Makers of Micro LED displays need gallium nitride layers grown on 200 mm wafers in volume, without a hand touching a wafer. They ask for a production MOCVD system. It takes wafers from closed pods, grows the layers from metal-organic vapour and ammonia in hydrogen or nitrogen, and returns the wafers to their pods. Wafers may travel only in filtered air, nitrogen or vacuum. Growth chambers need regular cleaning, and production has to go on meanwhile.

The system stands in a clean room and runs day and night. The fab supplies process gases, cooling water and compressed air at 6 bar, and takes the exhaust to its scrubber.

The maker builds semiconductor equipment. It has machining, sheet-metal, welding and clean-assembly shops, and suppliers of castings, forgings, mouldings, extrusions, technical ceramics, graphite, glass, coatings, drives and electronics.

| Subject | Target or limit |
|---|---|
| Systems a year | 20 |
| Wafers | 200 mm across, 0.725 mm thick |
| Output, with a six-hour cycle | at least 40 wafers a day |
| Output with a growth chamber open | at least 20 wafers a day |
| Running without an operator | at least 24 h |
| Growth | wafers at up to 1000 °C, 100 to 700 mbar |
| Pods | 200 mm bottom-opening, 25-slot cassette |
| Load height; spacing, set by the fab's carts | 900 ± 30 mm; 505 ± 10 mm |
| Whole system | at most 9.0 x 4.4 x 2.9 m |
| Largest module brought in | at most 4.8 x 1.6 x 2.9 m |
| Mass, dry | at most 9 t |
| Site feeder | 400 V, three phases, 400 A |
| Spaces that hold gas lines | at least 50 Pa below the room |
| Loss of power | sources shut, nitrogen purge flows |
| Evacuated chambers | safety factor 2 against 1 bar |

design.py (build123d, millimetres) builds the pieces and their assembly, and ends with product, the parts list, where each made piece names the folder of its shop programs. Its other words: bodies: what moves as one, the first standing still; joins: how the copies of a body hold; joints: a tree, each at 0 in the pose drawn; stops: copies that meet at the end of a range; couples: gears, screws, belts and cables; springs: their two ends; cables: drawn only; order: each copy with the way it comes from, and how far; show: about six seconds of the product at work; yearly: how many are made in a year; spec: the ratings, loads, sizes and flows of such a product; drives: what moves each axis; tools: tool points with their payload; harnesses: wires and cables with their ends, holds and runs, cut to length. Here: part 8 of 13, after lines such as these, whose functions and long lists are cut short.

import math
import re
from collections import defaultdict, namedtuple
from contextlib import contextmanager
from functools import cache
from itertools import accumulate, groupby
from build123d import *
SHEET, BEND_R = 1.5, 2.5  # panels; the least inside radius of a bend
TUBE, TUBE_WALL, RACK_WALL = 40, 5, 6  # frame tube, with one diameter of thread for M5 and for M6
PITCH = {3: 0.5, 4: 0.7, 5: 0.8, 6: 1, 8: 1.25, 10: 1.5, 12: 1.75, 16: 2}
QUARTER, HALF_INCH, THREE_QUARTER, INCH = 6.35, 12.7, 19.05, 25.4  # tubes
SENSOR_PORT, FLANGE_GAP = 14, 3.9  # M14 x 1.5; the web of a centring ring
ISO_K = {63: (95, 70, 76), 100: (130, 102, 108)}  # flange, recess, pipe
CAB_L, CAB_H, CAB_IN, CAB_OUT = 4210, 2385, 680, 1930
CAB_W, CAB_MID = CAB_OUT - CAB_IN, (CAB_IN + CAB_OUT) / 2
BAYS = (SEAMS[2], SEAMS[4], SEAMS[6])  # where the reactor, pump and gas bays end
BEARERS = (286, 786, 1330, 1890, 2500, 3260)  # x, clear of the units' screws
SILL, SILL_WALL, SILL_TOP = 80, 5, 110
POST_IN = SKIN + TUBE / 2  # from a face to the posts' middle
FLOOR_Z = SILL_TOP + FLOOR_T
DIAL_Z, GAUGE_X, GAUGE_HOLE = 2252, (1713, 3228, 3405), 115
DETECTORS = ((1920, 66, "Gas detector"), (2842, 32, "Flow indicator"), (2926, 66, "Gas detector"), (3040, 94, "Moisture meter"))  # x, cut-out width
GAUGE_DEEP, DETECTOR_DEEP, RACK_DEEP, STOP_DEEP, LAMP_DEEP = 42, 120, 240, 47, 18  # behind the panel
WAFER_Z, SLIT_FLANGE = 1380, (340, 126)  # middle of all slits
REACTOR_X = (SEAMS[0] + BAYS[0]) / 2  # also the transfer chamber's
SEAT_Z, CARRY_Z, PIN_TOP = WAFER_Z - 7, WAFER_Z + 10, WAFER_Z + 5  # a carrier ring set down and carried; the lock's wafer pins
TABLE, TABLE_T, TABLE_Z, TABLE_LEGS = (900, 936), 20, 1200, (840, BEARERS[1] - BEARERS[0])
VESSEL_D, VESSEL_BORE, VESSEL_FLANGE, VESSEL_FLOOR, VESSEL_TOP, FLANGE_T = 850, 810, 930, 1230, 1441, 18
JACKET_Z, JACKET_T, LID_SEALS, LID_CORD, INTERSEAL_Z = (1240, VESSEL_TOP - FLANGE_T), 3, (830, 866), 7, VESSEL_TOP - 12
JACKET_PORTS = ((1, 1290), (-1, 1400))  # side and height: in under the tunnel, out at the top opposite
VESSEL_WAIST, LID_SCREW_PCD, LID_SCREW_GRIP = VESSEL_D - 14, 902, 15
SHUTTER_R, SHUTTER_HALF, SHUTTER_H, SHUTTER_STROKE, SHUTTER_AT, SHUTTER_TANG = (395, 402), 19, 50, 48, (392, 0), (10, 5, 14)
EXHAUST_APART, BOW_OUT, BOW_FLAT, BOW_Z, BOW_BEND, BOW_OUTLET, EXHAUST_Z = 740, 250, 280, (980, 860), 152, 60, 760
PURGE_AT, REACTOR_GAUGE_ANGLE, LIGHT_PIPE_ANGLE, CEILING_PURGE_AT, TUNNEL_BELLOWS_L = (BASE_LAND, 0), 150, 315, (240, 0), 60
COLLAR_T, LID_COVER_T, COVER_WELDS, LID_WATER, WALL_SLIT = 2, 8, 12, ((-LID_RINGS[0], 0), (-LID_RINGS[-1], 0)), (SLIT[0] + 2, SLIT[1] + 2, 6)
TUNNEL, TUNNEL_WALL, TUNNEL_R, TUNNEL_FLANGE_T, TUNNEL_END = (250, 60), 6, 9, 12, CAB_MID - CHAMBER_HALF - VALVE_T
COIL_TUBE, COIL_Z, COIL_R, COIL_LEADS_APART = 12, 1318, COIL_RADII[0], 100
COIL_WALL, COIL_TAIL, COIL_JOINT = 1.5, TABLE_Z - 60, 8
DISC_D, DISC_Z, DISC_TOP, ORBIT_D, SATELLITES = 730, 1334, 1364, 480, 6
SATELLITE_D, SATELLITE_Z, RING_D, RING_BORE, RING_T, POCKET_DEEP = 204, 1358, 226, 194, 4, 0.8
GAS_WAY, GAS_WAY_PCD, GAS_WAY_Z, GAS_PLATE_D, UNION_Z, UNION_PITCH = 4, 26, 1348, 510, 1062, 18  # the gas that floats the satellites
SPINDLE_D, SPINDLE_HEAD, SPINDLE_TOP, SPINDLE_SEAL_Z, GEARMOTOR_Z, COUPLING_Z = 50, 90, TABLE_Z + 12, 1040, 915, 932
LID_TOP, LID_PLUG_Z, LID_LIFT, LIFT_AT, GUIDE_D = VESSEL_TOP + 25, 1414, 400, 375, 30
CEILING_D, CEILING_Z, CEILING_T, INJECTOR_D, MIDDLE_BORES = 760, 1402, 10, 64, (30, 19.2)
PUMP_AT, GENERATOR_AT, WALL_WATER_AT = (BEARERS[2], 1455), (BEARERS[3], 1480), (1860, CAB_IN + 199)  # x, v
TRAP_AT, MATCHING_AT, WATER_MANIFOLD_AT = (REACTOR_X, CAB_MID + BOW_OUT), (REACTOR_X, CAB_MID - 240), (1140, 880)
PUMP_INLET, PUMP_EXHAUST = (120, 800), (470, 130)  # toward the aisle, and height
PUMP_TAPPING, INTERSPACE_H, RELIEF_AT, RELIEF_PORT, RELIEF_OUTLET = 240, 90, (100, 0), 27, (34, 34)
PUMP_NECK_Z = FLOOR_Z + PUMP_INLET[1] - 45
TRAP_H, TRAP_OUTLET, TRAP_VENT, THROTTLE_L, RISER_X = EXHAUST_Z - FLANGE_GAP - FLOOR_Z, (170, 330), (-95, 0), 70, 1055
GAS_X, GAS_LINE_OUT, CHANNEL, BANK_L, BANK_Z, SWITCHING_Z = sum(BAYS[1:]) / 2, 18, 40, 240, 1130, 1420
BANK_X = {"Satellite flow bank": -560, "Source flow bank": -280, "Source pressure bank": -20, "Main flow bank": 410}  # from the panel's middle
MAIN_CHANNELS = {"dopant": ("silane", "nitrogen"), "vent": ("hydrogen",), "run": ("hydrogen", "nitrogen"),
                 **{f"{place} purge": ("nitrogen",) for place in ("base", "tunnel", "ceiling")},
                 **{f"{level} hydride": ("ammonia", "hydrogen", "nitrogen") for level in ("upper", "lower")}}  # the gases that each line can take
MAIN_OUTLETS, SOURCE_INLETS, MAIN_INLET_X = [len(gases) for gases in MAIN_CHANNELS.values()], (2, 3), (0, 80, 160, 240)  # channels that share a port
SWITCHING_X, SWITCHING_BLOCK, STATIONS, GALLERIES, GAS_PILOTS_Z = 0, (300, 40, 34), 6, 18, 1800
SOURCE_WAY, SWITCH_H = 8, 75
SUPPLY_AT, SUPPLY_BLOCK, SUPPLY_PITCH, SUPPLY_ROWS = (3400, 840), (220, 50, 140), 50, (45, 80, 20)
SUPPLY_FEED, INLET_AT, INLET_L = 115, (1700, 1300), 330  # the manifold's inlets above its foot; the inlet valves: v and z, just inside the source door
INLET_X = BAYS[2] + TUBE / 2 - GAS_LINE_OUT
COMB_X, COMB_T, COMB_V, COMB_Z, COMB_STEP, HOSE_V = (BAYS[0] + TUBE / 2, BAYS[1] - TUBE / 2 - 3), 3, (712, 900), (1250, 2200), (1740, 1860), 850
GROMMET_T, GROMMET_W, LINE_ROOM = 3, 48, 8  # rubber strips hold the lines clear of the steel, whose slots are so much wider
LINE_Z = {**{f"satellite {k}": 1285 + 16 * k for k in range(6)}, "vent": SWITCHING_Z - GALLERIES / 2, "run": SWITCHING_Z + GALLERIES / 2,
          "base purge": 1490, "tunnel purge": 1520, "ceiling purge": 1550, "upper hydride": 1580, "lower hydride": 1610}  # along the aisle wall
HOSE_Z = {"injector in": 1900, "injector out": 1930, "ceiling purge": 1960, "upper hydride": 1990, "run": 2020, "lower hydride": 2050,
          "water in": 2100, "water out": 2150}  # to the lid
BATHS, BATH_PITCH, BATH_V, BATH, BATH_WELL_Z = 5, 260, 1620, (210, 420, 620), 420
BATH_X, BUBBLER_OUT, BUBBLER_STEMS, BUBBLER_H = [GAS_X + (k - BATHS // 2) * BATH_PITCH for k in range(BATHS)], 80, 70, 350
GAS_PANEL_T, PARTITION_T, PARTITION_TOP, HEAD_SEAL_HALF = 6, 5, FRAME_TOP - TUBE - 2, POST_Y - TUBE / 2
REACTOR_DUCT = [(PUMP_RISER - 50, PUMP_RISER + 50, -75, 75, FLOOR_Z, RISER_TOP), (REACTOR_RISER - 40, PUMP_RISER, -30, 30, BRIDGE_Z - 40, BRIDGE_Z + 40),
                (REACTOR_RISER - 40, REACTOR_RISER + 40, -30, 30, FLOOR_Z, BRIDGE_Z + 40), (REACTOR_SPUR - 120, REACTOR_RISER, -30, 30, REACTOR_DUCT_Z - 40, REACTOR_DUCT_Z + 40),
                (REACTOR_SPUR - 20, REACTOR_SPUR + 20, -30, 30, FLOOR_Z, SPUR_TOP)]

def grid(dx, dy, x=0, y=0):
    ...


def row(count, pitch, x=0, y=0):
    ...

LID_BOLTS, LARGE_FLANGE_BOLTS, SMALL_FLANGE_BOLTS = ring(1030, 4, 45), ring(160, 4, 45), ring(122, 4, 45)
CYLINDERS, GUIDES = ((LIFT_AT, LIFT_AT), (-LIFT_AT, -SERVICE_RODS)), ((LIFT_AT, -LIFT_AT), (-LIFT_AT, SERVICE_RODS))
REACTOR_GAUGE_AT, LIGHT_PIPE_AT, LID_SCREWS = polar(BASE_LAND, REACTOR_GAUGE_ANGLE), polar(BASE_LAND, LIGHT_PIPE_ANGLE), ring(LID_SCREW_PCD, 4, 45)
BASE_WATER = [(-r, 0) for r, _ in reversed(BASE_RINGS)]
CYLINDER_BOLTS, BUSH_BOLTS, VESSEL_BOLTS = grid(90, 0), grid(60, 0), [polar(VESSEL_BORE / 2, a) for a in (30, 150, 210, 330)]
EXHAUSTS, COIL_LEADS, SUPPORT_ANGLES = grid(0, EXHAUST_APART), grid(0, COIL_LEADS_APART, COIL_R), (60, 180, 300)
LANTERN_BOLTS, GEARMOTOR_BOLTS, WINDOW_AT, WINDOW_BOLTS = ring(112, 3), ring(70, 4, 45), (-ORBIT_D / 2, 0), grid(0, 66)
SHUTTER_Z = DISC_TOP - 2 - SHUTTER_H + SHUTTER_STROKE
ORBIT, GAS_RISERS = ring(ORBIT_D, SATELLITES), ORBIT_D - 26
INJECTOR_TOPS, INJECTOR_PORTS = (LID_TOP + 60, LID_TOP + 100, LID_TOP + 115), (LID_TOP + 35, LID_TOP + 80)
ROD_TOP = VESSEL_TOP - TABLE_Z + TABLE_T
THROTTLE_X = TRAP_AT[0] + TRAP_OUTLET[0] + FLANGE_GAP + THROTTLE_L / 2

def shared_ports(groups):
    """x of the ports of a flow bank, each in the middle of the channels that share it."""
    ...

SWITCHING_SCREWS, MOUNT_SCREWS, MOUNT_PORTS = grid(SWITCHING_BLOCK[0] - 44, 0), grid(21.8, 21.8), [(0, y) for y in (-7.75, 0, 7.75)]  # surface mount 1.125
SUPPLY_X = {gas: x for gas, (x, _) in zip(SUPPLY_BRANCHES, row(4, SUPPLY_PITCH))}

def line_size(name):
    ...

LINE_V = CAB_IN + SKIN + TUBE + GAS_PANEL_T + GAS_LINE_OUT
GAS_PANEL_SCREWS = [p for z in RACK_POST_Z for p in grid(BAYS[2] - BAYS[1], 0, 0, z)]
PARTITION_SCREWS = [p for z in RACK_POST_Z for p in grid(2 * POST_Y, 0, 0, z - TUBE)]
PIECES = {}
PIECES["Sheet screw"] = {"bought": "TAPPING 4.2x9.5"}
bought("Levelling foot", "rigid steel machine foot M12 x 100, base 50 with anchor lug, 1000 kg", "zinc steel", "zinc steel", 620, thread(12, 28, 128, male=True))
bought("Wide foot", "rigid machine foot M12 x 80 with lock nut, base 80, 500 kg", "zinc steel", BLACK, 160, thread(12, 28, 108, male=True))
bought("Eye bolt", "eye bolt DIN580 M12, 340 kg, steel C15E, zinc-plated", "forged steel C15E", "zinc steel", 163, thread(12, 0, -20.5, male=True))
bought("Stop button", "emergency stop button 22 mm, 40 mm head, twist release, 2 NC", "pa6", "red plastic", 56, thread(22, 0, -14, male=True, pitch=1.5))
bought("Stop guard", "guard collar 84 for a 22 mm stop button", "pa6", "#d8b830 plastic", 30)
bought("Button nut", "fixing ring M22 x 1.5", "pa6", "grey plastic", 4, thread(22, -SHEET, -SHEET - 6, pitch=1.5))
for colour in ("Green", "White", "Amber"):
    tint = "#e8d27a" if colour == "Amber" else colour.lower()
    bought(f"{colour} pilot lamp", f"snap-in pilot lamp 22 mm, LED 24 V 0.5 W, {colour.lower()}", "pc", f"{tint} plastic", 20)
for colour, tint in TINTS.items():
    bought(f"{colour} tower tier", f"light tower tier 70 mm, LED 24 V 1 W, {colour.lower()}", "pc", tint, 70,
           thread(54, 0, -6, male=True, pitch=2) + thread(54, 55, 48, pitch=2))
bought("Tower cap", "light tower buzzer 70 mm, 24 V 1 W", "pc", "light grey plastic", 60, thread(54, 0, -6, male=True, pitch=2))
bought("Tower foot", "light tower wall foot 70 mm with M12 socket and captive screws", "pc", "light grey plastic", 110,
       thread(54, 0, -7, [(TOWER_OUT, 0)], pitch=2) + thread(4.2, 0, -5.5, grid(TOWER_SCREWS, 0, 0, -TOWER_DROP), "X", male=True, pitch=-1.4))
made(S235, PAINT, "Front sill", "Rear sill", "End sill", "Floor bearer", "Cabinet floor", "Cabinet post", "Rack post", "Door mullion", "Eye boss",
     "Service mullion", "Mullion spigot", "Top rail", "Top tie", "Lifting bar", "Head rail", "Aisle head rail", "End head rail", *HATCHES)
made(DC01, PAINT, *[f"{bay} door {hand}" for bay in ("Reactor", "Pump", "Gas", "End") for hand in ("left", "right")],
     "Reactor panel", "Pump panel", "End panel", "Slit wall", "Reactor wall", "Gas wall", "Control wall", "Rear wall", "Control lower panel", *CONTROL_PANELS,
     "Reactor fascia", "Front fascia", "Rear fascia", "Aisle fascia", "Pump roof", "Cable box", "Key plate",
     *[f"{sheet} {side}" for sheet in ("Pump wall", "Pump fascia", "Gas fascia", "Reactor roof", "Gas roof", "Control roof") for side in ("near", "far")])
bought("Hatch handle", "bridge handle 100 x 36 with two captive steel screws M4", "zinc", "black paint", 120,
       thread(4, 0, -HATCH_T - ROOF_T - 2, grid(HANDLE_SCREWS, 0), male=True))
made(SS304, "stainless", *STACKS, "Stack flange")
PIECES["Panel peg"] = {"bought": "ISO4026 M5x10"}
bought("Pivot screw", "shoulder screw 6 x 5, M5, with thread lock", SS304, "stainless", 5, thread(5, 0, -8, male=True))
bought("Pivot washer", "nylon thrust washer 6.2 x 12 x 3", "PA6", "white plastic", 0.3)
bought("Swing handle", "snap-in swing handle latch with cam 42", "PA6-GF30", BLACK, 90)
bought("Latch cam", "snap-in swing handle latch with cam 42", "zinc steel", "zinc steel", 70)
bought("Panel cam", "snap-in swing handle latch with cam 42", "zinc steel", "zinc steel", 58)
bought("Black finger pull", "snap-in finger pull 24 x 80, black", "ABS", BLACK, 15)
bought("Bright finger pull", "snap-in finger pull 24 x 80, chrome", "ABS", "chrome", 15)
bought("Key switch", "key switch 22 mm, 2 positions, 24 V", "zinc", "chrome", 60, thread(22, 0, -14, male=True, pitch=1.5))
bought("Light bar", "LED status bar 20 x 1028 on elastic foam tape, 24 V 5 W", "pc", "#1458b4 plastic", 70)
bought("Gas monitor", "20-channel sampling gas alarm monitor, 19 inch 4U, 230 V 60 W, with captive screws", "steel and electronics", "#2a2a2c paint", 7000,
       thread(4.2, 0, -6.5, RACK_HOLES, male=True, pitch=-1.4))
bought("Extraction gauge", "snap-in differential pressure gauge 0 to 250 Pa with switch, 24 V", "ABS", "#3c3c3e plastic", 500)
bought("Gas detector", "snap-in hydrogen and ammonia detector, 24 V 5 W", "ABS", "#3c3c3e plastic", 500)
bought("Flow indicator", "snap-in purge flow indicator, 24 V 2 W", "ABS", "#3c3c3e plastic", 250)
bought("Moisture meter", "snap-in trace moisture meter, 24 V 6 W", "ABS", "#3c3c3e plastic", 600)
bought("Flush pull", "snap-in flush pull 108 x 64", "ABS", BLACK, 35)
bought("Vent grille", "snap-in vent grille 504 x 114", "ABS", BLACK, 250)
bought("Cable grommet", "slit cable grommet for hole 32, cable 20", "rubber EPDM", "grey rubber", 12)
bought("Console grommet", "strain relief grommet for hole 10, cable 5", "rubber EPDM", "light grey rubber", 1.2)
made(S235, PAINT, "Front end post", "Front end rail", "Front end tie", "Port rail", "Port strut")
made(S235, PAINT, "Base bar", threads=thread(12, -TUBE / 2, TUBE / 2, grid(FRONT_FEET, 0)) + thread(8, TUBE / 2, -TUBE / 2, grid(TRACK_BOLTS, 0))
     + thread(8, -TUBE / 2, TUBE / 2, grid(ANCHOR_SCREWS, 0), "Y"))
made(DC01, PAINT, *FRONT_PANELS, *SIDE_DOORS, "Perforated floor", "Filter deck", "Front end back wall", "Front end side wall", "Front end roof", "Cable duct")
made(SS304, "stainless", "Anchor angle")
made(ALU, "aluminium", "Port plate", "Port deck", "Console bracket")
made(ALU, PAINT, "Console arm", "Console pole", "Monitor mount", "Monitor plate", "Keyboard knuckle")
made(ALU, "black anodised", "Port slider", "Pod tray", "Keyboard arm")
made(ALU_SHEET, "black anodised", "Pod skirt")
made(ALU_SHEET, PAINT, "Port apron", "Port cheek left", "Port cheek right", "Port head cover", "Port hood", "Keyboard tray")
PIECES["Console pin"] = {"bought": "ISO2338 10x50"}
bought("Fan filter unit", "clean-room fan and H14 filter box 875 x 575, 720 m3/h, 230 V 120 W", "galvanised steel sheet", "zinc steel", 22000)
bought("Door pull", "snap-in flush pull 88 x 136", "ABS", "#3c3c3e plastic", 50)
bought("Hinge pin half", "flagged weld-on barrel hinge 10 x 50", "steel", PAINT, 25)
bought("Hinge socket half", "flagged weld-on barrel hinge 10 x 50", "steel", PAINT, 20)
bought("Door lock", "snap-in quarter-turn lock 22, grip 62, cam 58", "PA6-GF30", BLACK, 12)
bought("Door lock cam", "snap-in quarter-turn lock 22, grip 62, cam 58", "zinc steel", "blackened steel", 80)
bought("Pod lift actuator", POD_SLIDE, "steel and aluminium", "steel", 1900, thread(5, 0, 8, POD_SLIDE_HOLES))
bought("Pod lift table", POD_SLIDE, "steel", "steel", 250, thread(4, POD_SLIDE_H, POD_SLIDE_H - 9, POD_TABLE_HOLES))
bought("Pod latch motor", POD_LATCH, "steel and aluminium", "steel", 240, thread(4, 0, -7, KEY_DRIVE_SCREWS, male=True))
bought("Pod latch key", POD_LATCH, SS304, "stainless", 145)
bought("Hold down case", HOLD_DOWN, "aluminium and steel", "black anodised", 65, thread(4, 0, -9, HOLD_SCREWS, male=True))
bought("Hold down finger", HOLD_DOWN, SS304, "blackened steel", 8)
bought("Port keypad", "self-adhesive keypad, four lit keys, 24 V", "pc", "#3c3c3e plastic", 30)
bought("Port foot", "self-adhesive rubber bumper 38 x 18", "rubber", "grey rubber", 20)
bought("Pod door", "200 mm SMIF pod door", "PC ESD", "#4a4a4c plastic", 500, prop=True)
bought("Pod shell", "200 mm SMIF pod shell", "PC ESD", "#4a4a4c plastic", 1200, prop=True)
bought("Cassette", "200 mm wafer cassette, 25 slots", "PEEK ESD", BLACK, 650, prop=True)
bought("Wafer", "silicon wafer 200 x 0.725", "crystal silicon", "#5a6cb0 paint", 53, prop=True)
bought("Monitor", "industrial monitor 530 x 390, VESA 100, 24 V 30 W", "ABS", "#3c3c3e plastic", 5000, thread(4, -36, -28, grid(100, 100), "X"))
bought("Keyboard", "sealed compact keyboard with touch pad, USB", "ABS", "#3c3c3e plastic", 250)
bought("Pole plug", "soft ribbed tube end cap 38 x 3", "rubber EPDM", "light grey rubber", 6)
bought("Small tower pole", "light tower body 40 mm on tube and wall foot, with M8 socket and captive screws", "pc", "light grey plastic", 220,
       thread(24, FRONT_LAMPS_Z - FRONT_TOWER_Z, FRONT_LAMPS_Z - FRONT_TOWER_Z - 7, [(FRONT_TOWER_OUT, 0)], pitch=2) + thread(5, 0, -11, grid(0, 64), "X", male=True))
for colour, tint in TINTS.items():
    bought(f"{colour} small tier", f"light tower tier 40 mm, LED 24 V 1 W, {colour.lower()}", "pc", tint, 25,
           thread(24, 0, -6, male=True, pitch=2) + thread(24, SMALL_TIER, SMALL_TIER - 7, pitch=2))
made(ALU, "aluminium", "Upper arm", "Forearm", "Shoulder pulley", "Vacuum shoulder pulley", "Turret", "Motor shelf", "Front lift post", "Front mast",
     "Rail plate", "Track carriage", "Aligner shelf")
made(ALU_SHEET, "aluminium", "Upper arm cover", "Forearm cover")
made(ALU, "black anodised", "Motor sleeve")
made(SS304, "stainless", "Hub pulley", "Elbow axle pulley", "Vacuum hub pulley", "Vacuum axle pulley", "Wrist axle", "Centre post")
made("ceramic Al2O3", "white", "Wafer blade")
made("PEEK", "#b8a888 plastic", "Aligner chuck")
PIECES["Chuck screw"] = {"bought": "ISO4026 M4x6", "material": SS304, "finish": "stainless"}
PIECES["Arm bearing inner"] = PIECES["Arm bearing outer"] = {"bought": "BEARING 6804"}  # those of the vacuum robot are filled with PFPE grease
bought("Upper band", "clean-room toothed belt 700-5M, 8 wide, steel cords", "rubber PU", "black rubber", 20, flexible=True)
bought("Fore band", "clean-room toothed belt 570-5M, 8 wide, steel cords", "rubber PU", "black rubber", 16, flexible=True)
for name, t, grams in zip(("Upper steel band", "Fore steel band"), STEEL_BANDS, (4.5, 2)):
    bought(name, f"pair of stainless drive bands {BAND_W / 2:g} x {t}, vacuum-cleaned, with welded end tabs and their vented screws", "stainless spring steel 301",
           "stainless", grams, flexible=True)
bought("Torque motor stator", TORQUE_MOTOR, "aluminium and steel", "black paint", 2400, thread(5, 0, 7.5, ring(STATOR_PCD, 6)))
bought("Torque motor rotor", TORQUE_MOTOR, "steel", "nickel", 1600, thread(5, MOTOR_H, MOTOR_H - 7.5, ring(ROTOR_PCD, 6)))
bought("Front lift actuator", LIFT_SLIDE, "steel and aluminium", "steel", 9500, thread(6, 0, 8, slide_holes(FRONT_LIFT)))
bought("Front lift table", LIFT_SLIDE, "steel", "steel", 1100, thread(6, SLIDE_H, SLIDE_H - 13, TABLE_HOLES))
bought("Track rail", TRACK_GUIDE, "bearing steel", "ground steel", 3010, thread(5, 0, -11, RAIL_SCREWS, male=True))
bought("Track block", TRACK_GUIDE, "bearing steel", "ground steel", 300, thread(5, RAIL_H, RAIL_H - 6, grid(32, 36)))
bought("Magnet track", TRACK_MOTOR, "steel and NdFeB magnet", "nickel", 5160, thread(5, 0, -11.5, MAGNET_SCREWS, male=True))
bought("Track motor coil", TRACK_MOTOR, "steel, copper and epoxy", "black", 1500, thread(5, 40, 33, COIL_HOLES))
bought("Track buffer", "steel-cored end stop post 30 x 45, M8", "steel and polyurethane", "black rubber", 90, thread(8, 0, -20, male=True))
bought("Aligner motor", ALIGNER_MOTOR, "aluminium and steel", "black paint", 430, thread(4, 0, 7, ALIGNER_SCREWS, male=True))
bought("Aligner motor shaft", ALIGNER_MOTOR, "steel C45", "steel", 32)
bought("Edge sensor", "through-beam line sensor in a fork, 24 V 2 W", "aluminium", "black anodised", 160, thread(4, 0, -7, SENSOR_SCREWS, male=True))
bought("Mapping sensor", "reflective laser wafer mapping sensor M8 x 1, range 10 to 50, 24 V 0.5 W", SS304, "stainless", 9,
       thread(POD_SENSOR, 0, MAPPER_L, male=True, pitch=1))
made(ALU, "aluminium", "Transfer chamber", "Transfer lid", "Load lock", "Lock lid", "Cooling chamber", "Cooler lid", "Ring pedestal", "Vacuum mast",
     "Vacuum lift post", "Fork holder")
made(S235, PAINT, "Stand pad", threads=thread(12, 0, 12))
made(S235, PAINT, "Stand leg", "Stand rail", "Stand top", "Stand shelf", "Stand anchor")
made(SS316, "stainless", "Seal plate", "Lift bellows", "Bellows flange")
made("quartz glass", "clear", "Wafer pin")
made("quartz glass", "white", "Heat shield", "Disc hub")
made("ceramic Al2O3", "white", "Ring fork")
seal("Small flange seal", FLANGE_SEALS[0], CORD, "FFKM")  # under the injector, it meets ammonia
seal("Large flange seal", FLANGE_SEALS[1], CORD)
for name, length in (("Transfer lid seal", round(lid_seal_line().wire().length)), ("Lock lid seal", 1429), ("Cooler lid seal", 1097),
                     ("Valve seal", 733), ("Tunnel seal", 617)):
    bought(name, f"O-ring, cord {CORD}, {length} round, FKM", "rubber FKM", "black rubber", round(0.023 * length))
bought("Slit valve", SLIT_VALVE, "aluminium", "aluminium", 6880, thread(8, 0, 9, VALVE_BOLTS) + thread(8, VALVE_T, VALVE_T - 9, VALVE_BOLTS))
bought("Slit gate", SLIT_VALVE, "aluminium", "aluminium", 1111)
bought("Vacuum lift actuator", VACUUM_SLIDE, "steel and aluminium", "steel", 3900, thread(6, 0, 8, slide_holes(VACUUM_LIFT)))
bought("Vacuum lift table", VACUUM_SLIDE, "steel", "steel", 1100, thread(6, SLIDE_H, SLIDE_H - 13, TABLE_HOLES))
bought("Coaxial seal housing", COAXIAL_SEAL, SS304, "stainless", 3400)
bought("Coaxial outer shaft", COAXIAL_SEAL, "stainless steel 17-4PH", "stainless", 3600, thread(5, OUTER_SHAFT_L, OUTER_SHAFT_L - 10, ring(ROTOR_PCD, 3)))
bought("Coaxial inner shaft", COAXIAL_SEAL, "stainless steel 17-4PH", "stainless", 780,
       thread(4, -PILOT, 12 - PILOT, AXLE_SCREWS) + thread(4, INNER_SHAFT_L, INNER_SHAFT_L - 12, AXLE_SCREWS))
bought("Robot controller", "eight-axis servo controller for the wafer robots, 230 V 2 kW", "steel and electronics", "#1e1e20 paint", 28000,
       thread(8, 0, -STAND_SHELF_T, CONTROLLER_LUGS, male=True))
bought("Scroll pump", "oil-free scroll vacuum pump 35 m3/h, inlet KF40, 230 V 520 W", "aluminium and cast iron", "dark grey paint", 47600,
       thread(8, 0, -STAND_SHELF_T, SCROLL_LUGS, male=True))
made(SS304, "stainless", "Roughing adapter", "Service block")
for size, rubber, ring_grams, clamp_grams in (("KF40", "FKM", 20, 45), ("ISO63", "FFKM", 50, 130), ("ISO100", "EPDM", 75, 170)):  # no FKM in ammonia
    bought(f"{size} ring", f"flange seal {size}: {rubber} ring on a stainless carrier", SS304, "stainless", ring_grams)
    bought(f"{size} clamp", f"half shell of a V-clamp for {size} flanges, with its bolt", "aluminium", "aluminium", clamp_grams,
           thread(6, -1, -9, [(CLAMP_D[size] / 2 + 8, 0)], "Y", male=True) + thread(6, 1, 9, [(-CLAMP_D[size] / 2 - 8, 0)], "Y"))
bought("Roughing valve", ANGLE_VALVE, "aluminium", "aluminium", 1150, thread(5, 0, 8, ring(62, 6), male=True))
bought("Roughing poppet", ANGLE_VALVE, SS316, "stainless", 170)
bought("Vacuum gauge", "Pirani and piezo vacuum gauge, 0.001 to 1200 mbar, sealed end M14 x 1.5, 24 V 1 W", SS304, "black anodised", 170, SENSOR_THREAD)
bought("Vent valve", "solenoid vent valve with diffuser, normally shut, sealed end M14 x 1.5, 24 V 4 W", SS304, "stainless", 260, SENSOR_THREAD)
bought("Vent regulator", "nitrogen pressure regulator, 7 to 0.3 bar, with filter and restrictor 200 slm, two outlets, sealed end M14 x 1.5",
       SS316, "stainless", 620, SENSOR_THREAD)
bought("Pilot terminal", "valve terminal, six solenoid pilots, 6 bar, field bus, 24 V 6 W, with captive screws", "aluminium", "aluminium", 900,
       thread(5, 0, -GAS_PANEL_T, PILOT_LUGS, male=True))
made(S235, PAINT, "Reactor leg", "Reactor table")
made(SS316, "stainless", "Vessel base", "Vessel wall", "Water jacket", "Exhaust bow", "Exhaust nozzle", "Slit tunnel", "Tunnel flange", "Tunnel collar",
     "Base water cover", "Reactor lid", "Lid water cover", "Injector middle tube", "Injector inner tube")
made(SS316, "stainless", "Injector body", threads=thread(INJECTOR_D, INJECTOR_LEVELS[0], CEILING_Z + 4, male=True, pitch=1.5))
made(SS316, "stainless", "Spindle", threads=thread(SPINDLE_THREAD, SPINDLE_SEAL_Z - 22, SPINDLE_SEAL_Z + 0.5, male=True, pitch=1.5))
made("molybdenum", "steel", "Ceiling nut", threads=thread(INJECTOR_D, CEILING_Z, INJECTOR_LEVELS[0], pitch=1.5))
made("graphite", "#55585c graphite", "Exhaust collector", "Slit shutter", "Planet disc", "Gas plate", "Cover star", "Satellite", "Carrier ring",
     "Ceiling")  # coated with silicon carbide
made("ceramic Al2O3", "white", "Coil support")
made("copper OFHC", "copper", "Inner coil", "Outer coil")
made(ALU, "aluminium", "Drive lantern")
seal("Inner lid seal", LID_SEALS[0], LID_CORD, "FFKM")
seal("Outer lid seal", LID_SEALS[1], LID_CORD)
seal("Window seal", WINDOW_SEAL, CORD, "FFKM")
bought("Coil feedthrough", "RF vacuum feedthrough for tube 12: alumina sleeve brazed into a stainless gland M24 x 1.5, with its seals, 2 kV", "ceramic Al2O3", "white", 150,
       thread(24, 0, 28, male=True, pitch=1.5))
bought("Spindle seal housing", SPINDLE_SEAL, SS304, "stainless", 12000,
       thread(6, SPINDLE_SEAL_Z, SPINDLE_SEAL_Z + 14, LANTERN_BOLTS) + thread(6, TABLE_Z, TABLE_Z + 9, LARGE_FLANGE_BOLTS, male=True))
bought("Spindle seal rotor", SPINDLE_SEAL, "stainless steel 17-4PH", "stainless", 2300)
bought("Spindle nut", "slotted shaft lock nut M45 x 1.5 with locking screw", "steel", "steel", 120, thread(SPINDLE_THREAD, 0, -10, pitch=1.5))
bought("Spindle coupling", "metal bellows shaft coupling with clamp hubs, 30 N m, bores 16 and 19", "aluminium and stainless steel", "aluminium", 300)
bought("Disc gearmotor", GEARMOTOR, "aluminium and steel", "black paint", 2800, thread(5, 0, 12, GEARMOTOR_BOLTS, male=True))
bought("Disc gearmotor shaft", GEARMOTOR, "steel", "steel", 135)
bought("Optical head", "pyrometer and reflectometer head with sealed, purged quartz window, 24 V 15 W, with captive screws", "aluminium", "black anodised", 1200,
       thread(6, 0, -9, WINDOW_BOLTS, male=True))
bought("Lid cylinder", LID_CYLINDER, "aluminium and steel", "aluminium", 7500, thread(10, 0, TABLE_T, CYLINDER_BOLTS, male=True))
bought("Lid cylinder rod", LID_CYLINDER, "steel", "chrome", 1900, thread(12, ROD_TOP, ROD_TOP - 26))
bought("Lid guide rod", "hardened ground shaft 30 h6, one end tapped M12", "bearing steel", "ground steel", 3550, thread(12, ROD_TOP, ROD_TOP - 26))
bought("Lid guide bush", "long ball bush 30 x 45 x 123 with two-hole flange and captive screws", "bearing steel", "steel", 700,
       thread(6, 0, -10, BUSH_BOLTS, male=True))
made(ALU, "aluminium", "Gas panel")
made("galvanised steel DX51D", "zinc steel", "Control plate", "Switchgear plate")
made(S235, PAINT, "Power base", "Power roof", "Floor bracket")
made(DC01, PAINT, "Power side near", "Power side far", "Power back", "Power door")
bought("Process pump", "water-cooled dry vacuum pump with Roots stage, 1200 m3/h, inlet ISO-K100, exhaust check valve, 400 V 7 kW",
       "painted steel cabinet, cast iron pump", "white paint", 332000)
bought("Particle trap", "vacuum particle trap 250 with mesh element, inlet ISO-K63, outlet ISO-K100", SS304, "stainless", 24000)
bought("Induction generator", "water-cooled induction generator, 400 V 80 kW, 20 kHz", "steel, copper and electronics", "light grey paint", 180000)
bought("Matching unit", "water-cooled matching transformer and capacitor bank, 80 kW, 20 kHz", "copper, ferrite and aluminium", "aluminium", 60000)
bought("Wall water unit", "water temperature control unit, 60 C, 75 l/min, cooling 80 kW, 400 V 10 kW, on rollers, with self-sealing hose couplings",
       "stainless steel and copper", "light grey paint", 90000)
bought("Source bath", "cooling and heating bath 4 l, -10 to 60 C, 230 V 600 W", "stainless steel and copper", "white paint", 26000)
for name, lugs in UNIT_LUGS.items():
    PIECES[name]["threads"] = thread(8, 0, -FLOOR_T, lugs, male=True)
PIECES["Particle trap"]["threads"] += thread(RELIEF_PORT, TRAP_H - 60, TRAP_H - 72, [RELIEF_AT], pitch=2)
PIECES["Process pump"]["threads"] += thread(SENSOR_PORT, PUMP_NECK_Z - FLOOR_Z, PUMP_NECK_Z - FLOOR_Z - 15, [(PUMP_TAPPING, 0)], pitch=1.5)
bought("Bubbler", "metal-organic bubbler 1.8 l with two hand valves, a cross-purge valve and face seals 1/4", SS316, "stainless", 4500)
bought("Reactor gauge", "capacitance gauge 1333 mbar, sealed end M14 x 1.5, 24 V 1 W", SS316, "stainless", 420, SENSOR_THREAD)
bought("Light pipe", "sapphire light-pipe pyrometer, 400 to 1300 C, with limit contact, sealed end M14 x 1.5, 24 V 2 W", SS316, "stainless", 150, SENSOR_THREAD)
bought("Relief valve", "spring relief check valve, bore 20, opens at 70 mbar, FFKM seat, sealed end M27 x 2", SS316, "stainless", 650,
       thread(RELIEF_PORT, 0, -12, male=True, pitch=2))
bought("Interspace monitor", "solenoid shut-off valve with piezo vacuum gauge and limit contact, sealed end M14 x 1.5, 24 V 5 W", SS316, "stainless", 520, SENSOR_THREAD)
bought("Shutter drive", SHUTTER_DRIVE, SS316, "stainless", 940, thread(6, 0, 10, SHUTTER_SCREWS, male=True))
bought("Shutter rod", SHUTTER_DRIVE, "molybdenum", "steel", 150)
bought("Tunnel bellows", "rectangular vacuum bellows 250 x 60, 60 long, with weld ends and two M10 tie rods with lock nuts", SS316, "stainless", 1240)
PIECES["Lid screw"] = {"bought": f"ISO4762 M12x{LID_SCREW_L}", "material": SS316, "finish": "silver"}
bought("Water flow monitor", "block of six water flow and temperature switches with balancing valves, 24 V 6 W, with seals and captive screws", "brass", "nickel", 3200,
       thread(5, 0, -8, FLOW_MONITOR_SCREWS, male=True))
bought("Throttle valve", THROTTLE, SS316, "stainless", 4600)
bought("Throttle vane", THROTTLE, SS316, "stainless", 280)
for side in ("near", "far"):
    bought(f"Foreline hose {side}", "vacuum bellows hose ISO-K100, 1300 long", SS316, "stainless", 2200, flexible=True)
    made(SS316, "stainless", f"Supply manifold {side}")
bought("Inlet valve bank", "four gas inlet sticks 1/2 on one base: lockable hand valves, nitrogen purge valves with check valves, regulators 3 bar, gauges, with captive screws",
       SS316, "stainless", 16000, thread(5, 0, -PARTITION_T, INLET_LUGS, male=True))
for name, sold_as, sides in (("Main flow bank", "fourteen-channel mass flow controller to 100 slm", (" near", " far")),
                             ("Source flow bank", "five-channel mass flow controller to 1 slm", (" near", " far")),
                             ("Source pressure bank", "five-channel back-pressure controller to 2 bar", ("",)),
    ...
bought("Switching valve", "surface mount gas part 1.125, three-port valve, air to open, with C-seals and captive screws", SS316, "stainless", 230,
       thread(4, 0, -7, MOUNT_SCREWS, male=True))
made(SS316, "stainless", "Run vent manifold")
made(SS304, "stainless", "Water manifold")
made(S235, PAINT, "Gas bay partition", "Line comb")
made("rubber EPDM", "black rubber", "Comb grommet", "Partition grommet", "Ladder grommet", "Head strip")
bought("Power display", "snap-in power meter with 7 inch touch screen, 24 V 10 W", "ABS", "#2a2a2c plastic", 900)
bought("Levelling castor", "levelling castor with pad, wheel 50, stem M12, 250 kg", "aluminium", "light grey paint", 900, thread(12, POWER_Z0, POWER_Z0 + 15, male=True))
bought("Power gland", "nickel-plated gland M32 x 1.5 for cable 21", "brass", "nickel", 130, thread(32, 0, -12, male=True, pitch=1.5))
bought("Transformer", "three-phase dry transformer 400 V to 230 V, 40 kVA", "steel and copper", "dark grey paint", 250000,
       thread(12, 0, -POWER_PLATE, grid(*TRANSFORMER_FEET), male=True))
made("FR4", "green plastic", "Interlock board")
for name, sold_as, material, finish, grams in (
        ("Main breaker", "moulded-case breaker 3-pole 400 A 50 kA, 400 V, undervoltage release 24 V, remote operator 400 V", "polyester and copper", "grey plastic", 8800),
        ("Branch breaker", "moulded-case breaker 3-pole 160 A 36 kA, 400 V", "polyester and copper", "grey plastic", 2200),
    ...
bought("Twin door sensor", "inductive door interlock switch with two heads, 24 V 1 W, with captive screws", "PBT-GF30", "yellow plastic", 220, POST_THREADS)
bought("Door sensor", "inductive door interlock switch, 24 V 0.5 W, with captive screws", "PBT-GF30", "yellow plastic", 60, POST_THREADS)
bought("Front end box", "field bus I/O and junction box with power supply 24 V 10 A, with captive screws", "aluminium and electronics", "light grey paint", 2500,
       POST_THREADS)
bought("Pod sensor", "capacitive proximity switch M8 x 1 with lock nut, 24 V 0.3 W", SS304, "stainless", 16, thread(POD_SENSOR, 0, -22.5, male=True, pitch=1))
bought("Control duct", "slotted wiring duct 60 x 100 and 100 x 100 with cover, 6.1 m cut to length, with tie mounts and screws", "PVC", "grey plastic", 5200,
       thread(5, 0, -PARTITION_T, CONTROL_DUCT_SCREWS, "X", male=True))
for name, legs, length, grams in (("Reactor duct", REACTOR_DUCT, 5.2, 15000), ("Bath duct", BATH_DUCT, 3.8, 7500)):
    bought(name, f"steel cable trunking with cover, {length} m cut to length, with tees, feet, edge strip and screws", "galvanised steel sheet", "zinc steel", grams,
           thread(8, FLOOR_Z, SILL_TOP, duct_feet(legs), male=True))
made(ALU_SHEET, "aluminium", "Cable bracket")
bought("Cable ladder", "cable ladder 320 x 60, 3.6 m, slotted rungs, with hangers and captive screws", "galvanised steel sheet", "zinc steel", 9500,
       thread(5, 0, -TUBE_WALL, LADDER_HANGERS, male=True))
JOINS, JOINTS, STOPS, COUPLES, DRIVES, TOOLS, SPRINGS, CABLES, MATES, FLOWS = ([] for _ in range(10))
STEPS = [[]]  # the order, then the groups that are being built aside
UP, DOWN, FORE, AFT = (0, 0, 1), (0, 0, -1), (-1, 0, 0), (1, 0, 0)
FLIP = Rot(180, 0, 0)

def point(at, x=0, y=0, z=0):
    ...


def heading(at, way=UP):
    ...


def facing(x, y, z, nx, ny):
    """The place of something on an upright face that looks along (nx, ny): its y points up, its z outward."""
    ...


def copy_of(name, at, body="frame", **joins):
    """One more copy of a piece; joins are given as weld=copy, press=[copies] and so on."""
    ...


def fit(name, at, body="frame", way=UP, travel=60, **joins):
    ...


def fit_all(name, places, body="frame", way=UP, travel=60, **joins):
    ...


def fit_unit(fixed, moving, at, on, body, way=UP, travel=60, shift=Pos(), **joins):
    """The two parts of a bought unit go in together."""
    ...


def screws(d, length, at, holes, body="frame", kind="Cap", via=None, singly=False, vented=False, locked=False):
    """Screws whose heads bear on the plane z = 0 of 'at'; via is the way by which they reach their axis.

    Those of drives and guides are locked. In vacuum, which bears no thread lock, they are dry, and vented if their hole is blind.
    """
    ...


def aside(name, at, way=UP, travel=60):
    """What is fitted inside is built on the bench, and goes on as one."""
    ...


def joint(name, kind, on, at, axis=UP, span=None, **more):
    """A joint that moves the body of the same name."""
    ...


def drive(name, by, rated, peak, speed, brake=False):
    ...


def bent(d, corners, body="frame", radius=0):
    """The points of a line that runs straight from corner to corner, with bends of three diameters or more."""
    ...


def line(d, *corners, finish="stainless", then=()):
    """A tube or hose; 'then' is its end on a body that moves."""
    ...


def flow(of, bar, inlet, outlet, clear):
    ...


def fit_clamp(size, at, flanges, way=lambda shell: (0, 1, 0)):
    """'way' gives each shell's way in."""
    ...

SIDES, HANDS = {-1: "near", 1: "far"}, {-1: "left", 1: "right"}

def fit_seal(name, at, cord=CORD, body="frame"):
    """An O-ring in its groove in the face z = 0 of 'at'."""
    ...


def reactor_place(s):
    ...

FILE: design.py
def tunnel_end(s):
    return reactor_place(s) * facing(TUNNEL_END, 0, WAFER_Z, 1, 0)


def below(at, z):
    return at * Pos(0, 0, z) * FLIP


def build_vessel(s):
    at = reactor_place(s)
    with aside(f"{SIDES[s]} vessel", at):
        wall = fit("Vessel wall", at)
        jacket = fit("Water jacket", at, way=DOWN, travel=200, weld=wall)
        base = fit("Vessel base", at, way=DOWN, weld=wall)
        fit("Base water cover", at * Pos(0, 0, TABLE_Z), way=DOWN, weld=base)
        nozzle = fit("Exhaust nozzle", at * Pos(-BOW_OUT, 0), way=DOWN, weld=fit("Exhaust bow", at, way=DOWN, weld=base))
        tunnel = fit("Slit tunnel", at * Pos(0, 0, WAFER_Z), way=AFT, weld=[wall, jacket])
        fit("Tunnel collar", at * facing(CAB_W / 2 - SHEET - 1, 0, WAFER_Z, 1, 0), travel=160, weld=tunnel)
        bellows = fit("Tunnel bellows", tunnel_end(s) * Pos(0, 0, -TUNNEL_FLANGE_T), weld=tunnel)
        flange = fit("Tunnel flange", tunnel_end(s), weld=bellows)
        fit_all("Coil feedthrough", [at * Pos(*p, TABLE_Z) for p in COIL_LEADS], way=DOWN)
        fit("Reactor gauge", at * Pos(*REACTOR_GAUGE_AT, TABLE_Z), way=DOWN, travel=20)
        fit("Light pipe", at * Pos(*LIGHT_PIPE_AT, TABLE_Z), way=DOWN, travel=135)
    fit("Exhaust collector", at, travel=210, rests=base)
    body, port = f"{SIDES[s]} shutter", at * Pos(*SHUTTER_AT, TABLE_Z)
    actuator = fit_unit("Shutter drive", "Shutter rod", port, "frame", body, DOWN, 190)
    fit("Slit shutter", at * Pos(0, 0, SHUTTER_Z), body, travel=90, rests=actuator[1])
    joint(body, "slide", "frame", port, DOWN, (0, SHUTTER_STROKE))
    drive(body, actuator, 100, 150, 25, brake=True)
    supports = fit_all("Coil support", [at * Rot(0, 0, a) for a in SUPPORT_ANGLES], rests=base)
    with aside(f"{SIDES[s]} coil", at, travel=300):
        outer = fit("Outer coil", at, rests=supports)
        inner = fit("Inner coil", at, rests=supports, weld=outer)
    fit("Heat shield", at * Pos(0, 0, COIL_Z + COIL_TUBE / 2), travel=120, rests=[outer, inner])
    flow("hydrogen", 1, point(at, z=INJECTOR_TOPS[-1] - 5), point(at, -BOW_OUT, 0, EXHAUST_Z + 5), 4)
    flow("water", 4, *(point(at, side * (VESSEL_D + JACKET_T) / 2, 0, z) for side, z in JACKET_PORTS), 16)
    flow("water", 4, *(point(at, *p, TABLE_Z - 2) for p in BASE_WATER), 12)
    flow("water", 4, *(point(at, *p, LID_TOP + 2) for p in LID_WATER), 12)
    flow("water", 4, *(point(at, *p, COIL_TAIL + 5) for p in COIL_LEADS), 8)
    MATES.append([nozzle, "ISO-K63 flange", point(at, -BOW_OUT, 0, EXHAUST_Z), [0, 0, -1]])
    MATES.append([flange, "slit 200", point(tunnel_end(s)), heading(tunnel_end(s))])
    return wall, nozzle


def fit_disc(s):
    at, body = reactor_place(s), f"{SIDES[s]} disc"
    fit_seal("Large flange seal", below(at, TABLE_Z))
    fit_unit("Spindle seal housing", "Spindle seal rotor", at, "frame", body, DOWN, 100)
    spindle = fit("Spindle", at, body, travel=460)
    fit("Spindle nut", at * Pos(0, 0, SPINDLE_SEAL_Z - 2), body, DOWN, 80)
    coupling = fit("Spindle coupling", at * Pos(0, 0, COUPLING_Z), body, DOWN, clamp=spindle)
    fit("Drive lantern", at, way=DOWN, travel=120)
    screws(6, 20, below(at, SPINDLE_SEAL_Z - 10), LANTERN_BOLTS, locked=True)
    motor = fit_unit("Disc gearmotor", "Disc gearmotor shaft", at * Pos(0, 0, GEARMOTOR_Z), "frame", body, DOWN)
    JOINS.append([coupling, motor[1], "clamp"])
    hub = fit("Disc hub", at, body, rests=spindle)
    plate = fit("Gas plate", at, body, rests=hub)
    disc = fit("Planet disc", at, body, rests=plate)
    fit("Cover star", at, body, rests=disc)
    joint(body, "hinge", "frame", at * Pos(0, 0, TABLE_Z - 80))
    drive(body, motor, 24, 45, 120)
    for k, p in enumerate(ORBIT):
        planet, place = f"{SIDES[s]} satellite {k + 1}", at * Pos(*p)
        satellite = fit("Satellite", place, planet)
        joint(planet, "hinge", body, place * Pos(0, 0, SATELLITE_Z + 3), lifts_off=True, holds_by="load")
        if k or s > 0:
            carrier = fit("Carrier ring", place * Pos(0, 0, SEAT_Z), planet, rests=satellite)
    MATES.append([carrier, "wafer pocket 200"])
    TOOLS.append({"on": disc, "at": point(at, ORBIT_D / 2, 0, SATELLITE_Z), "payload_kg": 0.7})


def fit_lid_lift(s):
    at, body = reactor_place(s), f"{SIDES[s]} lid"
    for p in CYLINDERS:
        cylinder = fit_unit("Lid cylinder", "Lid cylinder rod", at * Pos(*p, TABLE_Z - TABLE_T), "frame", body, [(0, 0, -ROD_TOP - 10), (1100, 0, 0)])
    for p in GUIDES:
        fit("Lid guide bush", at * Pos(*p, TABLE_Z))
        fit("Lid guide rod", at * Pos(*p, TABLE_Z - TABLE_T), body, travel=560)
    joint(body, "slide", "frame", at * Pos(*GUIDES[0], TABLE_Z + 60), span=(0, LID_LIFT))
    drive(body, cylinder, 3000, 4500, 10, brake=True)  # two cylinders run in step, and either holds the lid alone; one is named


def fit_reactor_lid(s, wall):
    at, body = reactor_place(s), f"{SIDES[s]} lid"
    top = at * Pos(0, 0, LID_TOP)
    for name in ("Inner lid seal", "Outer lid seal"):
        fit_seal(name, at * Pos(0, 0, VESSEL_TOP), LID_CORD)
    with aside(body + " with injector", at):
        lid = fit("Reactor lid", at, body)
        fit("Lid water cover", top, body, weld=lid)
        fit_seal("Small flange seal", top, body=body)
        with aside(f"{SIDES[s]} injector", at, travel=100):
            outer = fit("Injector body", at, body)
            middle = fit("Injector middle tube", at, body, DOWN, 180, weld=outer)
            fit("Injector inner tube", at, body, DOWN, 200, weld=middle)
        screws(6, 20, top * Pos(0, 0, 12), SMALL_FLANGE_BOLTS, body, locked=True)
        fit("Ceiling", at, body, DOWN)
        fit("Ceiling nut", at, body, DOWN)
        fit_seal("Window seal", top * Pos(*WINDOW_AT), body=body)
        fit("Optical head", top * Pos(*WINDOW_AT), body)
    screws(12, 45, top, CYLINDERS + GUIDES, body)
    lift, undone = next(j for j in JOINTS if j["name"] == body), 360 * math.ceil(LID_SCREW_GRIP / PITCH[12])
    lift["after"] = {f"{body} screw {k + 1}": undone for k in range(len(LID_SCREWS))}
    for name, p in zip(lift["after"], LID_SCREWS):
        fit("Lid screw", top * Pos(*p), name)
        joint(name, "screw", "frame", top * Pos(*p), span=(0, undone), pitch=PITCH[12], comes_out=True)
    STOPS.append({"joint": body, "at": 0, "between": [lid, wall]})


def standing(s, x, v):
    """On the floor of cabinet s, with +x toward the aisle."""
    return Pos(x, s * v, FLOOR_Z) * Rot(0, 0, -90 * s)


def weld_in_cabinet(s, bearers, floor, posts):
    """The reactor's table, the manifolds, the comb and the partition."""
    at = reactor_place(s)
    legs = [fit("Reactor leg", Pos(*p), weld=bearer) for x, bearer in zip(BEARERS[:2], bearers) for p in grid(0, TABLE_LEGS[0], x, s * CAB_MID)]
    fit("Reactor table", at * Pos(0, 0, TABLE_Z), weld=legs)
    for name, (x, v) in (("Water manifold", WATER_MANIFOLD_AT), (f"Supply manifold {SIDES[s]}", SUPPLY_AT)):
        fit(name, Pos(x, s * v, FLOOR_Z), weld=floor)
    comb, partition = (facing(x + COMB_T * (s < 0), 0, 0, s, 0) for x in COMB_X)
    plate = fit("Line comb", comb, way=AFT, weld=posts[BAYS[0], CAB_IN + POST_IN])
    wall = fit("Gas bay partition", partition, way=[(0, 1, 0), (0, 0, -60 * s), (-1300, 0, 0)], weld=[floor, *(p for (x, _), p in posts.items() if x == BAYS[1])])
    for name, place, steel, side in (("Comb grommet", comb, plate, s), ("Partition grommet", partition, wall, -s)):  # from the pump bay, once the frame is coated
        fit(name, place * Pos(0, 0, COMB_T if side > 0 else -GROMMET_T), way=(0, 0, side), travel=20, glue=steel)


def build_reactor(s):
    at = reactor_place(s)
    fit_lid_lift(s)
    trap, joint_at = fit("Particle trap", Pos(TRAP_AT[0], s * TRAP_AT[1], FLOOR_Z)), at * Pos(-BOW_OUT, 0, EXHAUST_Z - FLANGE_GAP / 2)
    fit("ISO63 ring", joint_at)
    with aside(f"{SIDES[s]} reactor", at, [(0, 0, 520), (1150, 0, 0)]):
        wall, nozzle = build_vessel(s)
        fit_disc(s)
    screws(10, 35, below(at, TABLE_Z - TABLE_T), VESSEL_BOLTS, via=[(0, 0, 60), (900, 0, 0)])
    fit_clamp("ISO63", joint_at, [trap, nozzle])
    fit("Relief valve", standing(s, TRAP_AT[0] + RELIEF_AT[0], TRAP_AT[1]) * Pos(0, 0, TRAP_H - 60), way=[(0, 0, 14), (0, 700 * s, 0)])
    fit_reactor_lid(s, wall)
    fit("Matching unit", standing(s, *MATCHING_AT), way=[(0, 0, 10), (600, 0, 0)])
    return trap


def fit_exhaust_train(s, trap):
    """From the trap through the throttle valve, which holds the reactor's pressure, to the pump."""
    body, at = f"{SIDES[s]} throttle", facing(THROTTLE_X, s * TRAP_AT[1], FLOOR_Z + TRAP_OUTLET[1], 1, 0)
    inlet = standing(s, *PUMP_AT) * Pos(PUMP_INLET[0], 0, PUMP_INLET[1])
    joints = [*(at * Pos(0, 0, side * (THROTTLE_L + FLANGE_GAP) / 2) * Rot(0, 0, -90) for side in (-1, 1)), inlet * Pos(0, 0, FLANGE_GAP / 2)]

    def from_aisle(shell):
        """Between the matching unit and the table's leg, and over or under the valve."""
        over, outward = heading(shell, AFT)[2] > 0, s * heading(shell, (0, 1, 0))[1]
        lane = THROTTLE_X + (97 if shell.position.X > THROTTLE_X else -10)  # the second clamp passes the leg on its other side
        return [(0, ISO_K[100][0] / 2 + 1, 0), (282 if over else 200, 0, 0), (0, 0, lane - shell.position.X), (0, -1100 * outward, 0)]

    fit("ISO100 ring", joints[0], travel=500)
    valve = fit_unit("Throttle valve", "Throttle vane", at, "frame", body, travel=500)
    fit_clamp("ISO100", joints[0], [trap, valve[0]], from_aisle)
    fit("ISO100 ring", joints[1], travel=500)
    fit_trunking(s, "Reactor duct", REACTOR_DUCT, [(0, 0, 12), (470, 0, 0), (0, 0, 160), (0, -900 * s, 0)])
    pump = fit("Process pump", standing(s, *PUMP_AT), way=[(0, 0, 70), (1300, 0, 0)])
    fit("ISO100 ring", joints[2])
    hose = copy_of(f"Foreline hose {SIDES[s]}", Pos())
    STEPS[-1].append({"put": [hose], "in_place": "threaded"})
    fit_clamp("ISO100", joints[1], [valve[0], hose], from_aisle)
    fit_clamp("ISO100", joints[2], [hose, pump])
    fit("Interspace monitor", Pos(PUMP_AT[0], s * (PUMP_AT[1] - PUMP_TAPPING), PUMP_NECK_Z) * FLIP, way=DOWN, travel=20)
    joint(body, "hinge", "frame", at, (0, 1, 0), (0, 90))
    drive(body, valve, 2.5, 4, 180)
    MATES.append([pump, "ISO-K100 flange", point(inlet), [0, 0, 1]])


def on_gas_panel(s, x, z):
    return facing(GAS_X + x, s * (LINE_V - GAS_LINE_OUT), z, 0, s)

def fit_gas_panel(s):
    face, block_at = on_gas_panel(s, 0, 0), on_gas_panel(s, SWITCHING_X, SWITCHING_Z)
    with aside(f"{SIDES[s]} gas panel", face, [(0, 0, 60), (-2200 * s, 0, 0)]):
        fit("Gas panel", face * (Rot(0, 180, 0) if s > 0 else Pos(0, 0, -GAS_PANEL_T)))
        for name, x in BANK_X.items():
            fit(name if name in PIECES else f"{name} {SIDES[s]}", on_gas_panel(s, x, BANK_Z))
        manifold, top = fit("Run vent manifold", block_at), block_at * Pos(0, 0, SWITCHING_BLOCK[2])
        screws(5, 40, top, SWITCHING_SCREWS)
        fit_all("Switching valve", [top * Pos(*p) for p in row(STATIONS, CHANNEL)])
        fit("Pilot terminal", on_gas_panel(s, SWITCHING_X, GAS_PILOTS_Z))
    screws(6, 16, face, GAS_PANEL_SCREWS)
    MATES.append([manifold, "surface mount 1.125 base", point(top, CHANNEL / 2), heading(top)])


def fit_bay_units(s):
    partition = facing(BAYS[2] + TUBE / 2, s * CAB_MID, 0, 1, 0)
    fit("Control plate", partition if s > 0 else partition * Pos(0, 0, PARTITION_T) * Rot(0, 180, 0), way=[(0, 0, 60 * s), (1300, 0, 0)])
    screws(6, 16, partition * Pos(0, 0, PARTITION_T), PARTITION_SCREWS)
    fit("Induction generator", standing(s, *GENERATOR_AT))
    for x in BATH_X:
        bath = fit("Source bath", standing(s, x, BATH_V))
        fit("Bubbler", standing(s, x, BATH_V) * Pos(-BUBBLER_OUT, 0, BATH_WELL_Z), travel=210, rests=bath)
    fit("Inlet valve bank", facing(INLET_X + GAS_LINE_OUT, s * INLET_AT[0], INLET_AT[1], -1, 0), way=[(0, 0, 150), (0, 1400, 0)])


def cabinet_line(s, d, *corners, lid=(), **look):
    """A line in cabinet s through corners (x, v, z); 'lid' is its end on the reactor's lid."""
    fixed, moving = ([(x, s * v, z) for x, v, z in points] for points in (corners, lid))
    line(d, *fixed, then=bent(d, moving, f"{SIDES[s]} lid") if lid else (), **look)


def on_reactor(x, z):
    """(x, v, z) of a point in the reactor's middle plane."""
    return REACTOR_X, CAB_MID - x, z


def bank_ports(name, groups):
    return [GAS_X + BANK_X[name] + x for x in shared_ports(groups)]


def to_lid(s, name, *lid):
    """A corrugated hose from the comb, with slack for the lid's lift."""
    cabinet_line(s, line_size(name), (COMB_X[0], HOSE_V, HOSE_Z[name]), (COMB_X[0] - 40, HOSE_V, HOSE_Z[name]), lid=lid)


def pipe_gas_bay(s):
    """From the floor through the inlet valves and the supply manifold to the flow banks, through the bubblers, and to the run and vent galleries."""
    low, high = BANK_Z - BANK_L / 2, BANK_Z + BANK_L / 2
    (x0, v0), top = SUPPLY_AT, FLOOR_Z + SUPPLY_BLOCK[2]
    for k, x in enumerate(SUPPLY_X.values()):
        v, outlet = INLET_AT[0] + x, INLET_AT[1] + INLET_L / 2
        cabinet_line(s, HALF_INCH, (INLET_X, v, SILL_TOP), (INLET_X, v, outlet - INLET_L))
        cabinet_line(s, HALF_INCH, *stepped((INLET_X, v, outlet), ("z", outlet + 50 + 20 * k), ("y", v0 + 135 - 20 * k), ("z", FLOOR_Z + SUPPLY_FEED),
                                            ("x", x0 + x), ("y", v0 + SUPPLY_BLOCK[1] / 2)))
    for x, port in zip(SUPPLY_X.values(), [GAS_X + BANK_X["Main flow bank"] + x for x in MAIN_INLET_X]):
        cabinet_line(s, HALF_INCH, (x0 + x, v0, top), (x0 + x, v0, 500), (port, LINE_V, 750), (port, LINE_V, low))
    (nitrogen, hydrogen), (satellites,) = bank_ports("Source flow bank", SOURCE_INLETS), bank_ports("Satellite flow bank", [SATELLITES])
    for gas, k, v, riser, port in (("hydrogen", 0, 900, hydrogen + 90, hydrogen), ("nitrogen", 0, 920, nitrogen - 70, nitrogen), ("nitrogen", 1, 940, satellites, None)):
        x, z = x0 + SUPPLY_X[gas], FLOOR_Z + SUPPLY_ROWS[k]
        end = [(riser, LINE_V, high + 40), (port, LINE_V, high + 40), (port, LINE_V, high)] if port else [(riser, LINE_V, low)]
        cabinet_line(s, QUARTER, (x, v0 + SUPPLY_BLOCK[1] / 2, z), (x, v, z), (riser, v, z), (riser, LINE_V, z), *end)
    stations, under = [GAS_X + SWITCHING_X + x for x, _ in row(STATIONS, CHANNEL)], SWITCHING_Z - SWITCHING_BLOCK[1] / 2
    source_v, stem_v = LINE_V - GAS_LINE_OUT + SOURCE_WAY, BATH_V + BUBBLER_OUT
    for name, side, z in (("Source flow bank", -s, 920), ("Source pressure bank", s, 950)):
        for port, bath in zip(bank_ports(name, [1] * BATHS), BATH_X):
            stem = bath + side * BUBBLER_STEMS / 2
            cabinet_line(s, QUARTER, (port, LINE_V, low), (port, LINE_V, z), (port, 900, z), (stem, 1400, z), (stem, stem_v, z),
                         (stem, stem_v, FLOOR_Z + BATH_WELL_Z + BUBBLER_H))
    silane, vent, run = bank_ports("Main flow bank", MAIN_OUTLETS)[:3]
    for x in stations:
        start = [(x, LINE_V, high)] if x != stations[-1] else [(silane, LINE_V, high), (silane, LINE_V, high + 40), (x, LINE_V, high + 40)]
        cabinet_line(s, QUARTER, *start, (x, LINE_V, under - 70), (x, source_v, under - 30), (x, source_v, under))
    for name, x in (("vent", vent), ("run", run)):
        cabinet_line(s, HALF_INCH, (x, LINE_V, high), (x, LINE_V, LINE_Z[name]), (GAS_X + SWITCHING_X + SWITCHING_BLOCK[0] / 2, LINE_V, LINE_Z[name]))


def pipe_reactor_gas(s):
    """From the gas panel through partition and comb to injector, spindle seal, purges and trap."""
    def along_wall(name, start, end):
        z = LINE_Z[name]
        first = [(start, LINE_V, BANK_Z + BANK_L / 2), (start, LINE_V, z)] if start else [(GAS_X + SWITCHING_X - SWITCHING_BLOCK[0] / 2, LINE_V, z)]
        return [*first, (end, LINE_V, z)]

    for k, port in enumerate(bank_ports("Satellite flow bank", [1] * SATELLITES)):
        x, z = 1025 - 9 * k, UNION_Z + k * UNION_PITCH
        cabinet_line(s, QUARTER, *along_wall(f"satellite {k}", port, x), (x, LINE_V, z), (x, CAB_MID - 190, z), on_reactor(190, z), on_reactor(65, z))
    starts = {name: x for name, x in zip(MAIN_CHANNELS, bank_ports("Main flow bank", MAIN_OUTLETS)) if name != "run"}
    (x, v), cover = TRAP_AT, FLOOR_Z + TRAP_H - 60
    to_trap = stepped((965, LINE_V, 790), ("y", v - 95), ("x", x + TRAP_VENT[0]), ("y", v), ("z", cover + 25))
    cabinet_line(s, HALF_INCH, *along_wall("vent", None, 965), *to_trap)
    cabinet_line(s, INCH, *stepped((x + RELIEF_AT[0], v - RELIEF_OUTLET[0], cover + RELIEF_OUTLET[1]), ("y", CAB_MID - 25), ("x", 1020),
                                   ("y", PUMP_AT[1] - PUMP_EXHAUST[0]), ("x", PUMP_AT[0]), ("z", FLOOR_Z + PUMP_EXHAUST[1] + 120)))
    cabinet_line(s, QUARTER, *along_wall("tunnel purge", starts["tunnel purge"], REACTOR_X), (REACTOR_X, LINE_V, WAFER_Z + TUNNEL[1] / 2))
    cabinet_line(s, QUARTER, *along_wall("base purge", starts["base purge"], 950), (950, LINE_V, 1030), (950, CAB_MID - PURGE_AT[0], 1030),
                 on_reactor(PURGE_AT[0], 1030), on_reactor(PURGE_AT[0], TABLE_Z))
    cabinet_line(s, 8, *stepped(on_reactor(-VESSEL_FLANGE / 2, INTERSEAL_Z), ("y", CAB_MID + VESSEL_FLANGE / 2 + 30), ("x", PUMP_AT[0]),
                                ("y", PUMP_AT[1] - PUMP_TAPPING), ("z", PUMP_NECK_Z + INTERSPACE_H)))  # behind the throttle
    ends = {"ceiling purge": [on_reactor(CEILING_PURGE_AT[0], LID_TOP + z) for z in (12, 0)], "lower hydride": [on_reactor(0, INJECTOR_TOPS[2] + z) for z in (30, 0)]}
    for name, z in zip(("upper hydride", "run"), INJECTOR_PORTS):
        ends[name] = [on_reactor(90, z), on_reactor(INJECTOR_D / 2 if name != "run" else 19, z)]
    for k, name in enumerate(("ceiling purge", "upper hydride", "run", "lower hydride")):
        x = 1200 + 40 * k
        cabinet_line(s, line_size(name), *along_wall(name, starts.get(name), x), (x, HOSE_V, LINE_Z[name]), (x, HOSE_V, HOSE_Z[name]), (COMB_X[0], HOSE_V, HOSE_Z[name]))
        to_lid(s, name, *ends[name])


def pipe_instruments(s):
    """A bleed of the purge gas passes flow indicator and moisture meter."""
    _, indicator, _, moisture = (x for x, _, _ in DETECTORS)
    back, low, high = CAB_OUT - DETECTOR_DEEP, DIAL_Z - 45, DIAL_Z - 20
    (x, v), z = SUPPLY_AT, FLOOR_Z + SUPPLY_ROWS[2]
    cabinet_line(s, QUARTER, *stepped((x + SUPPLY_X["nitrogen"], v + SUPPLY_BLOCK[1] / 2, z), ("y", 1000), ("z", low - 40), ("x", indicator), ("z", high), ("y", back)))
    cabinet_line(s, QUARTER, *stepped((indicator, back, low), ("y", back - 30), ("x", moisture), ("y", back)))
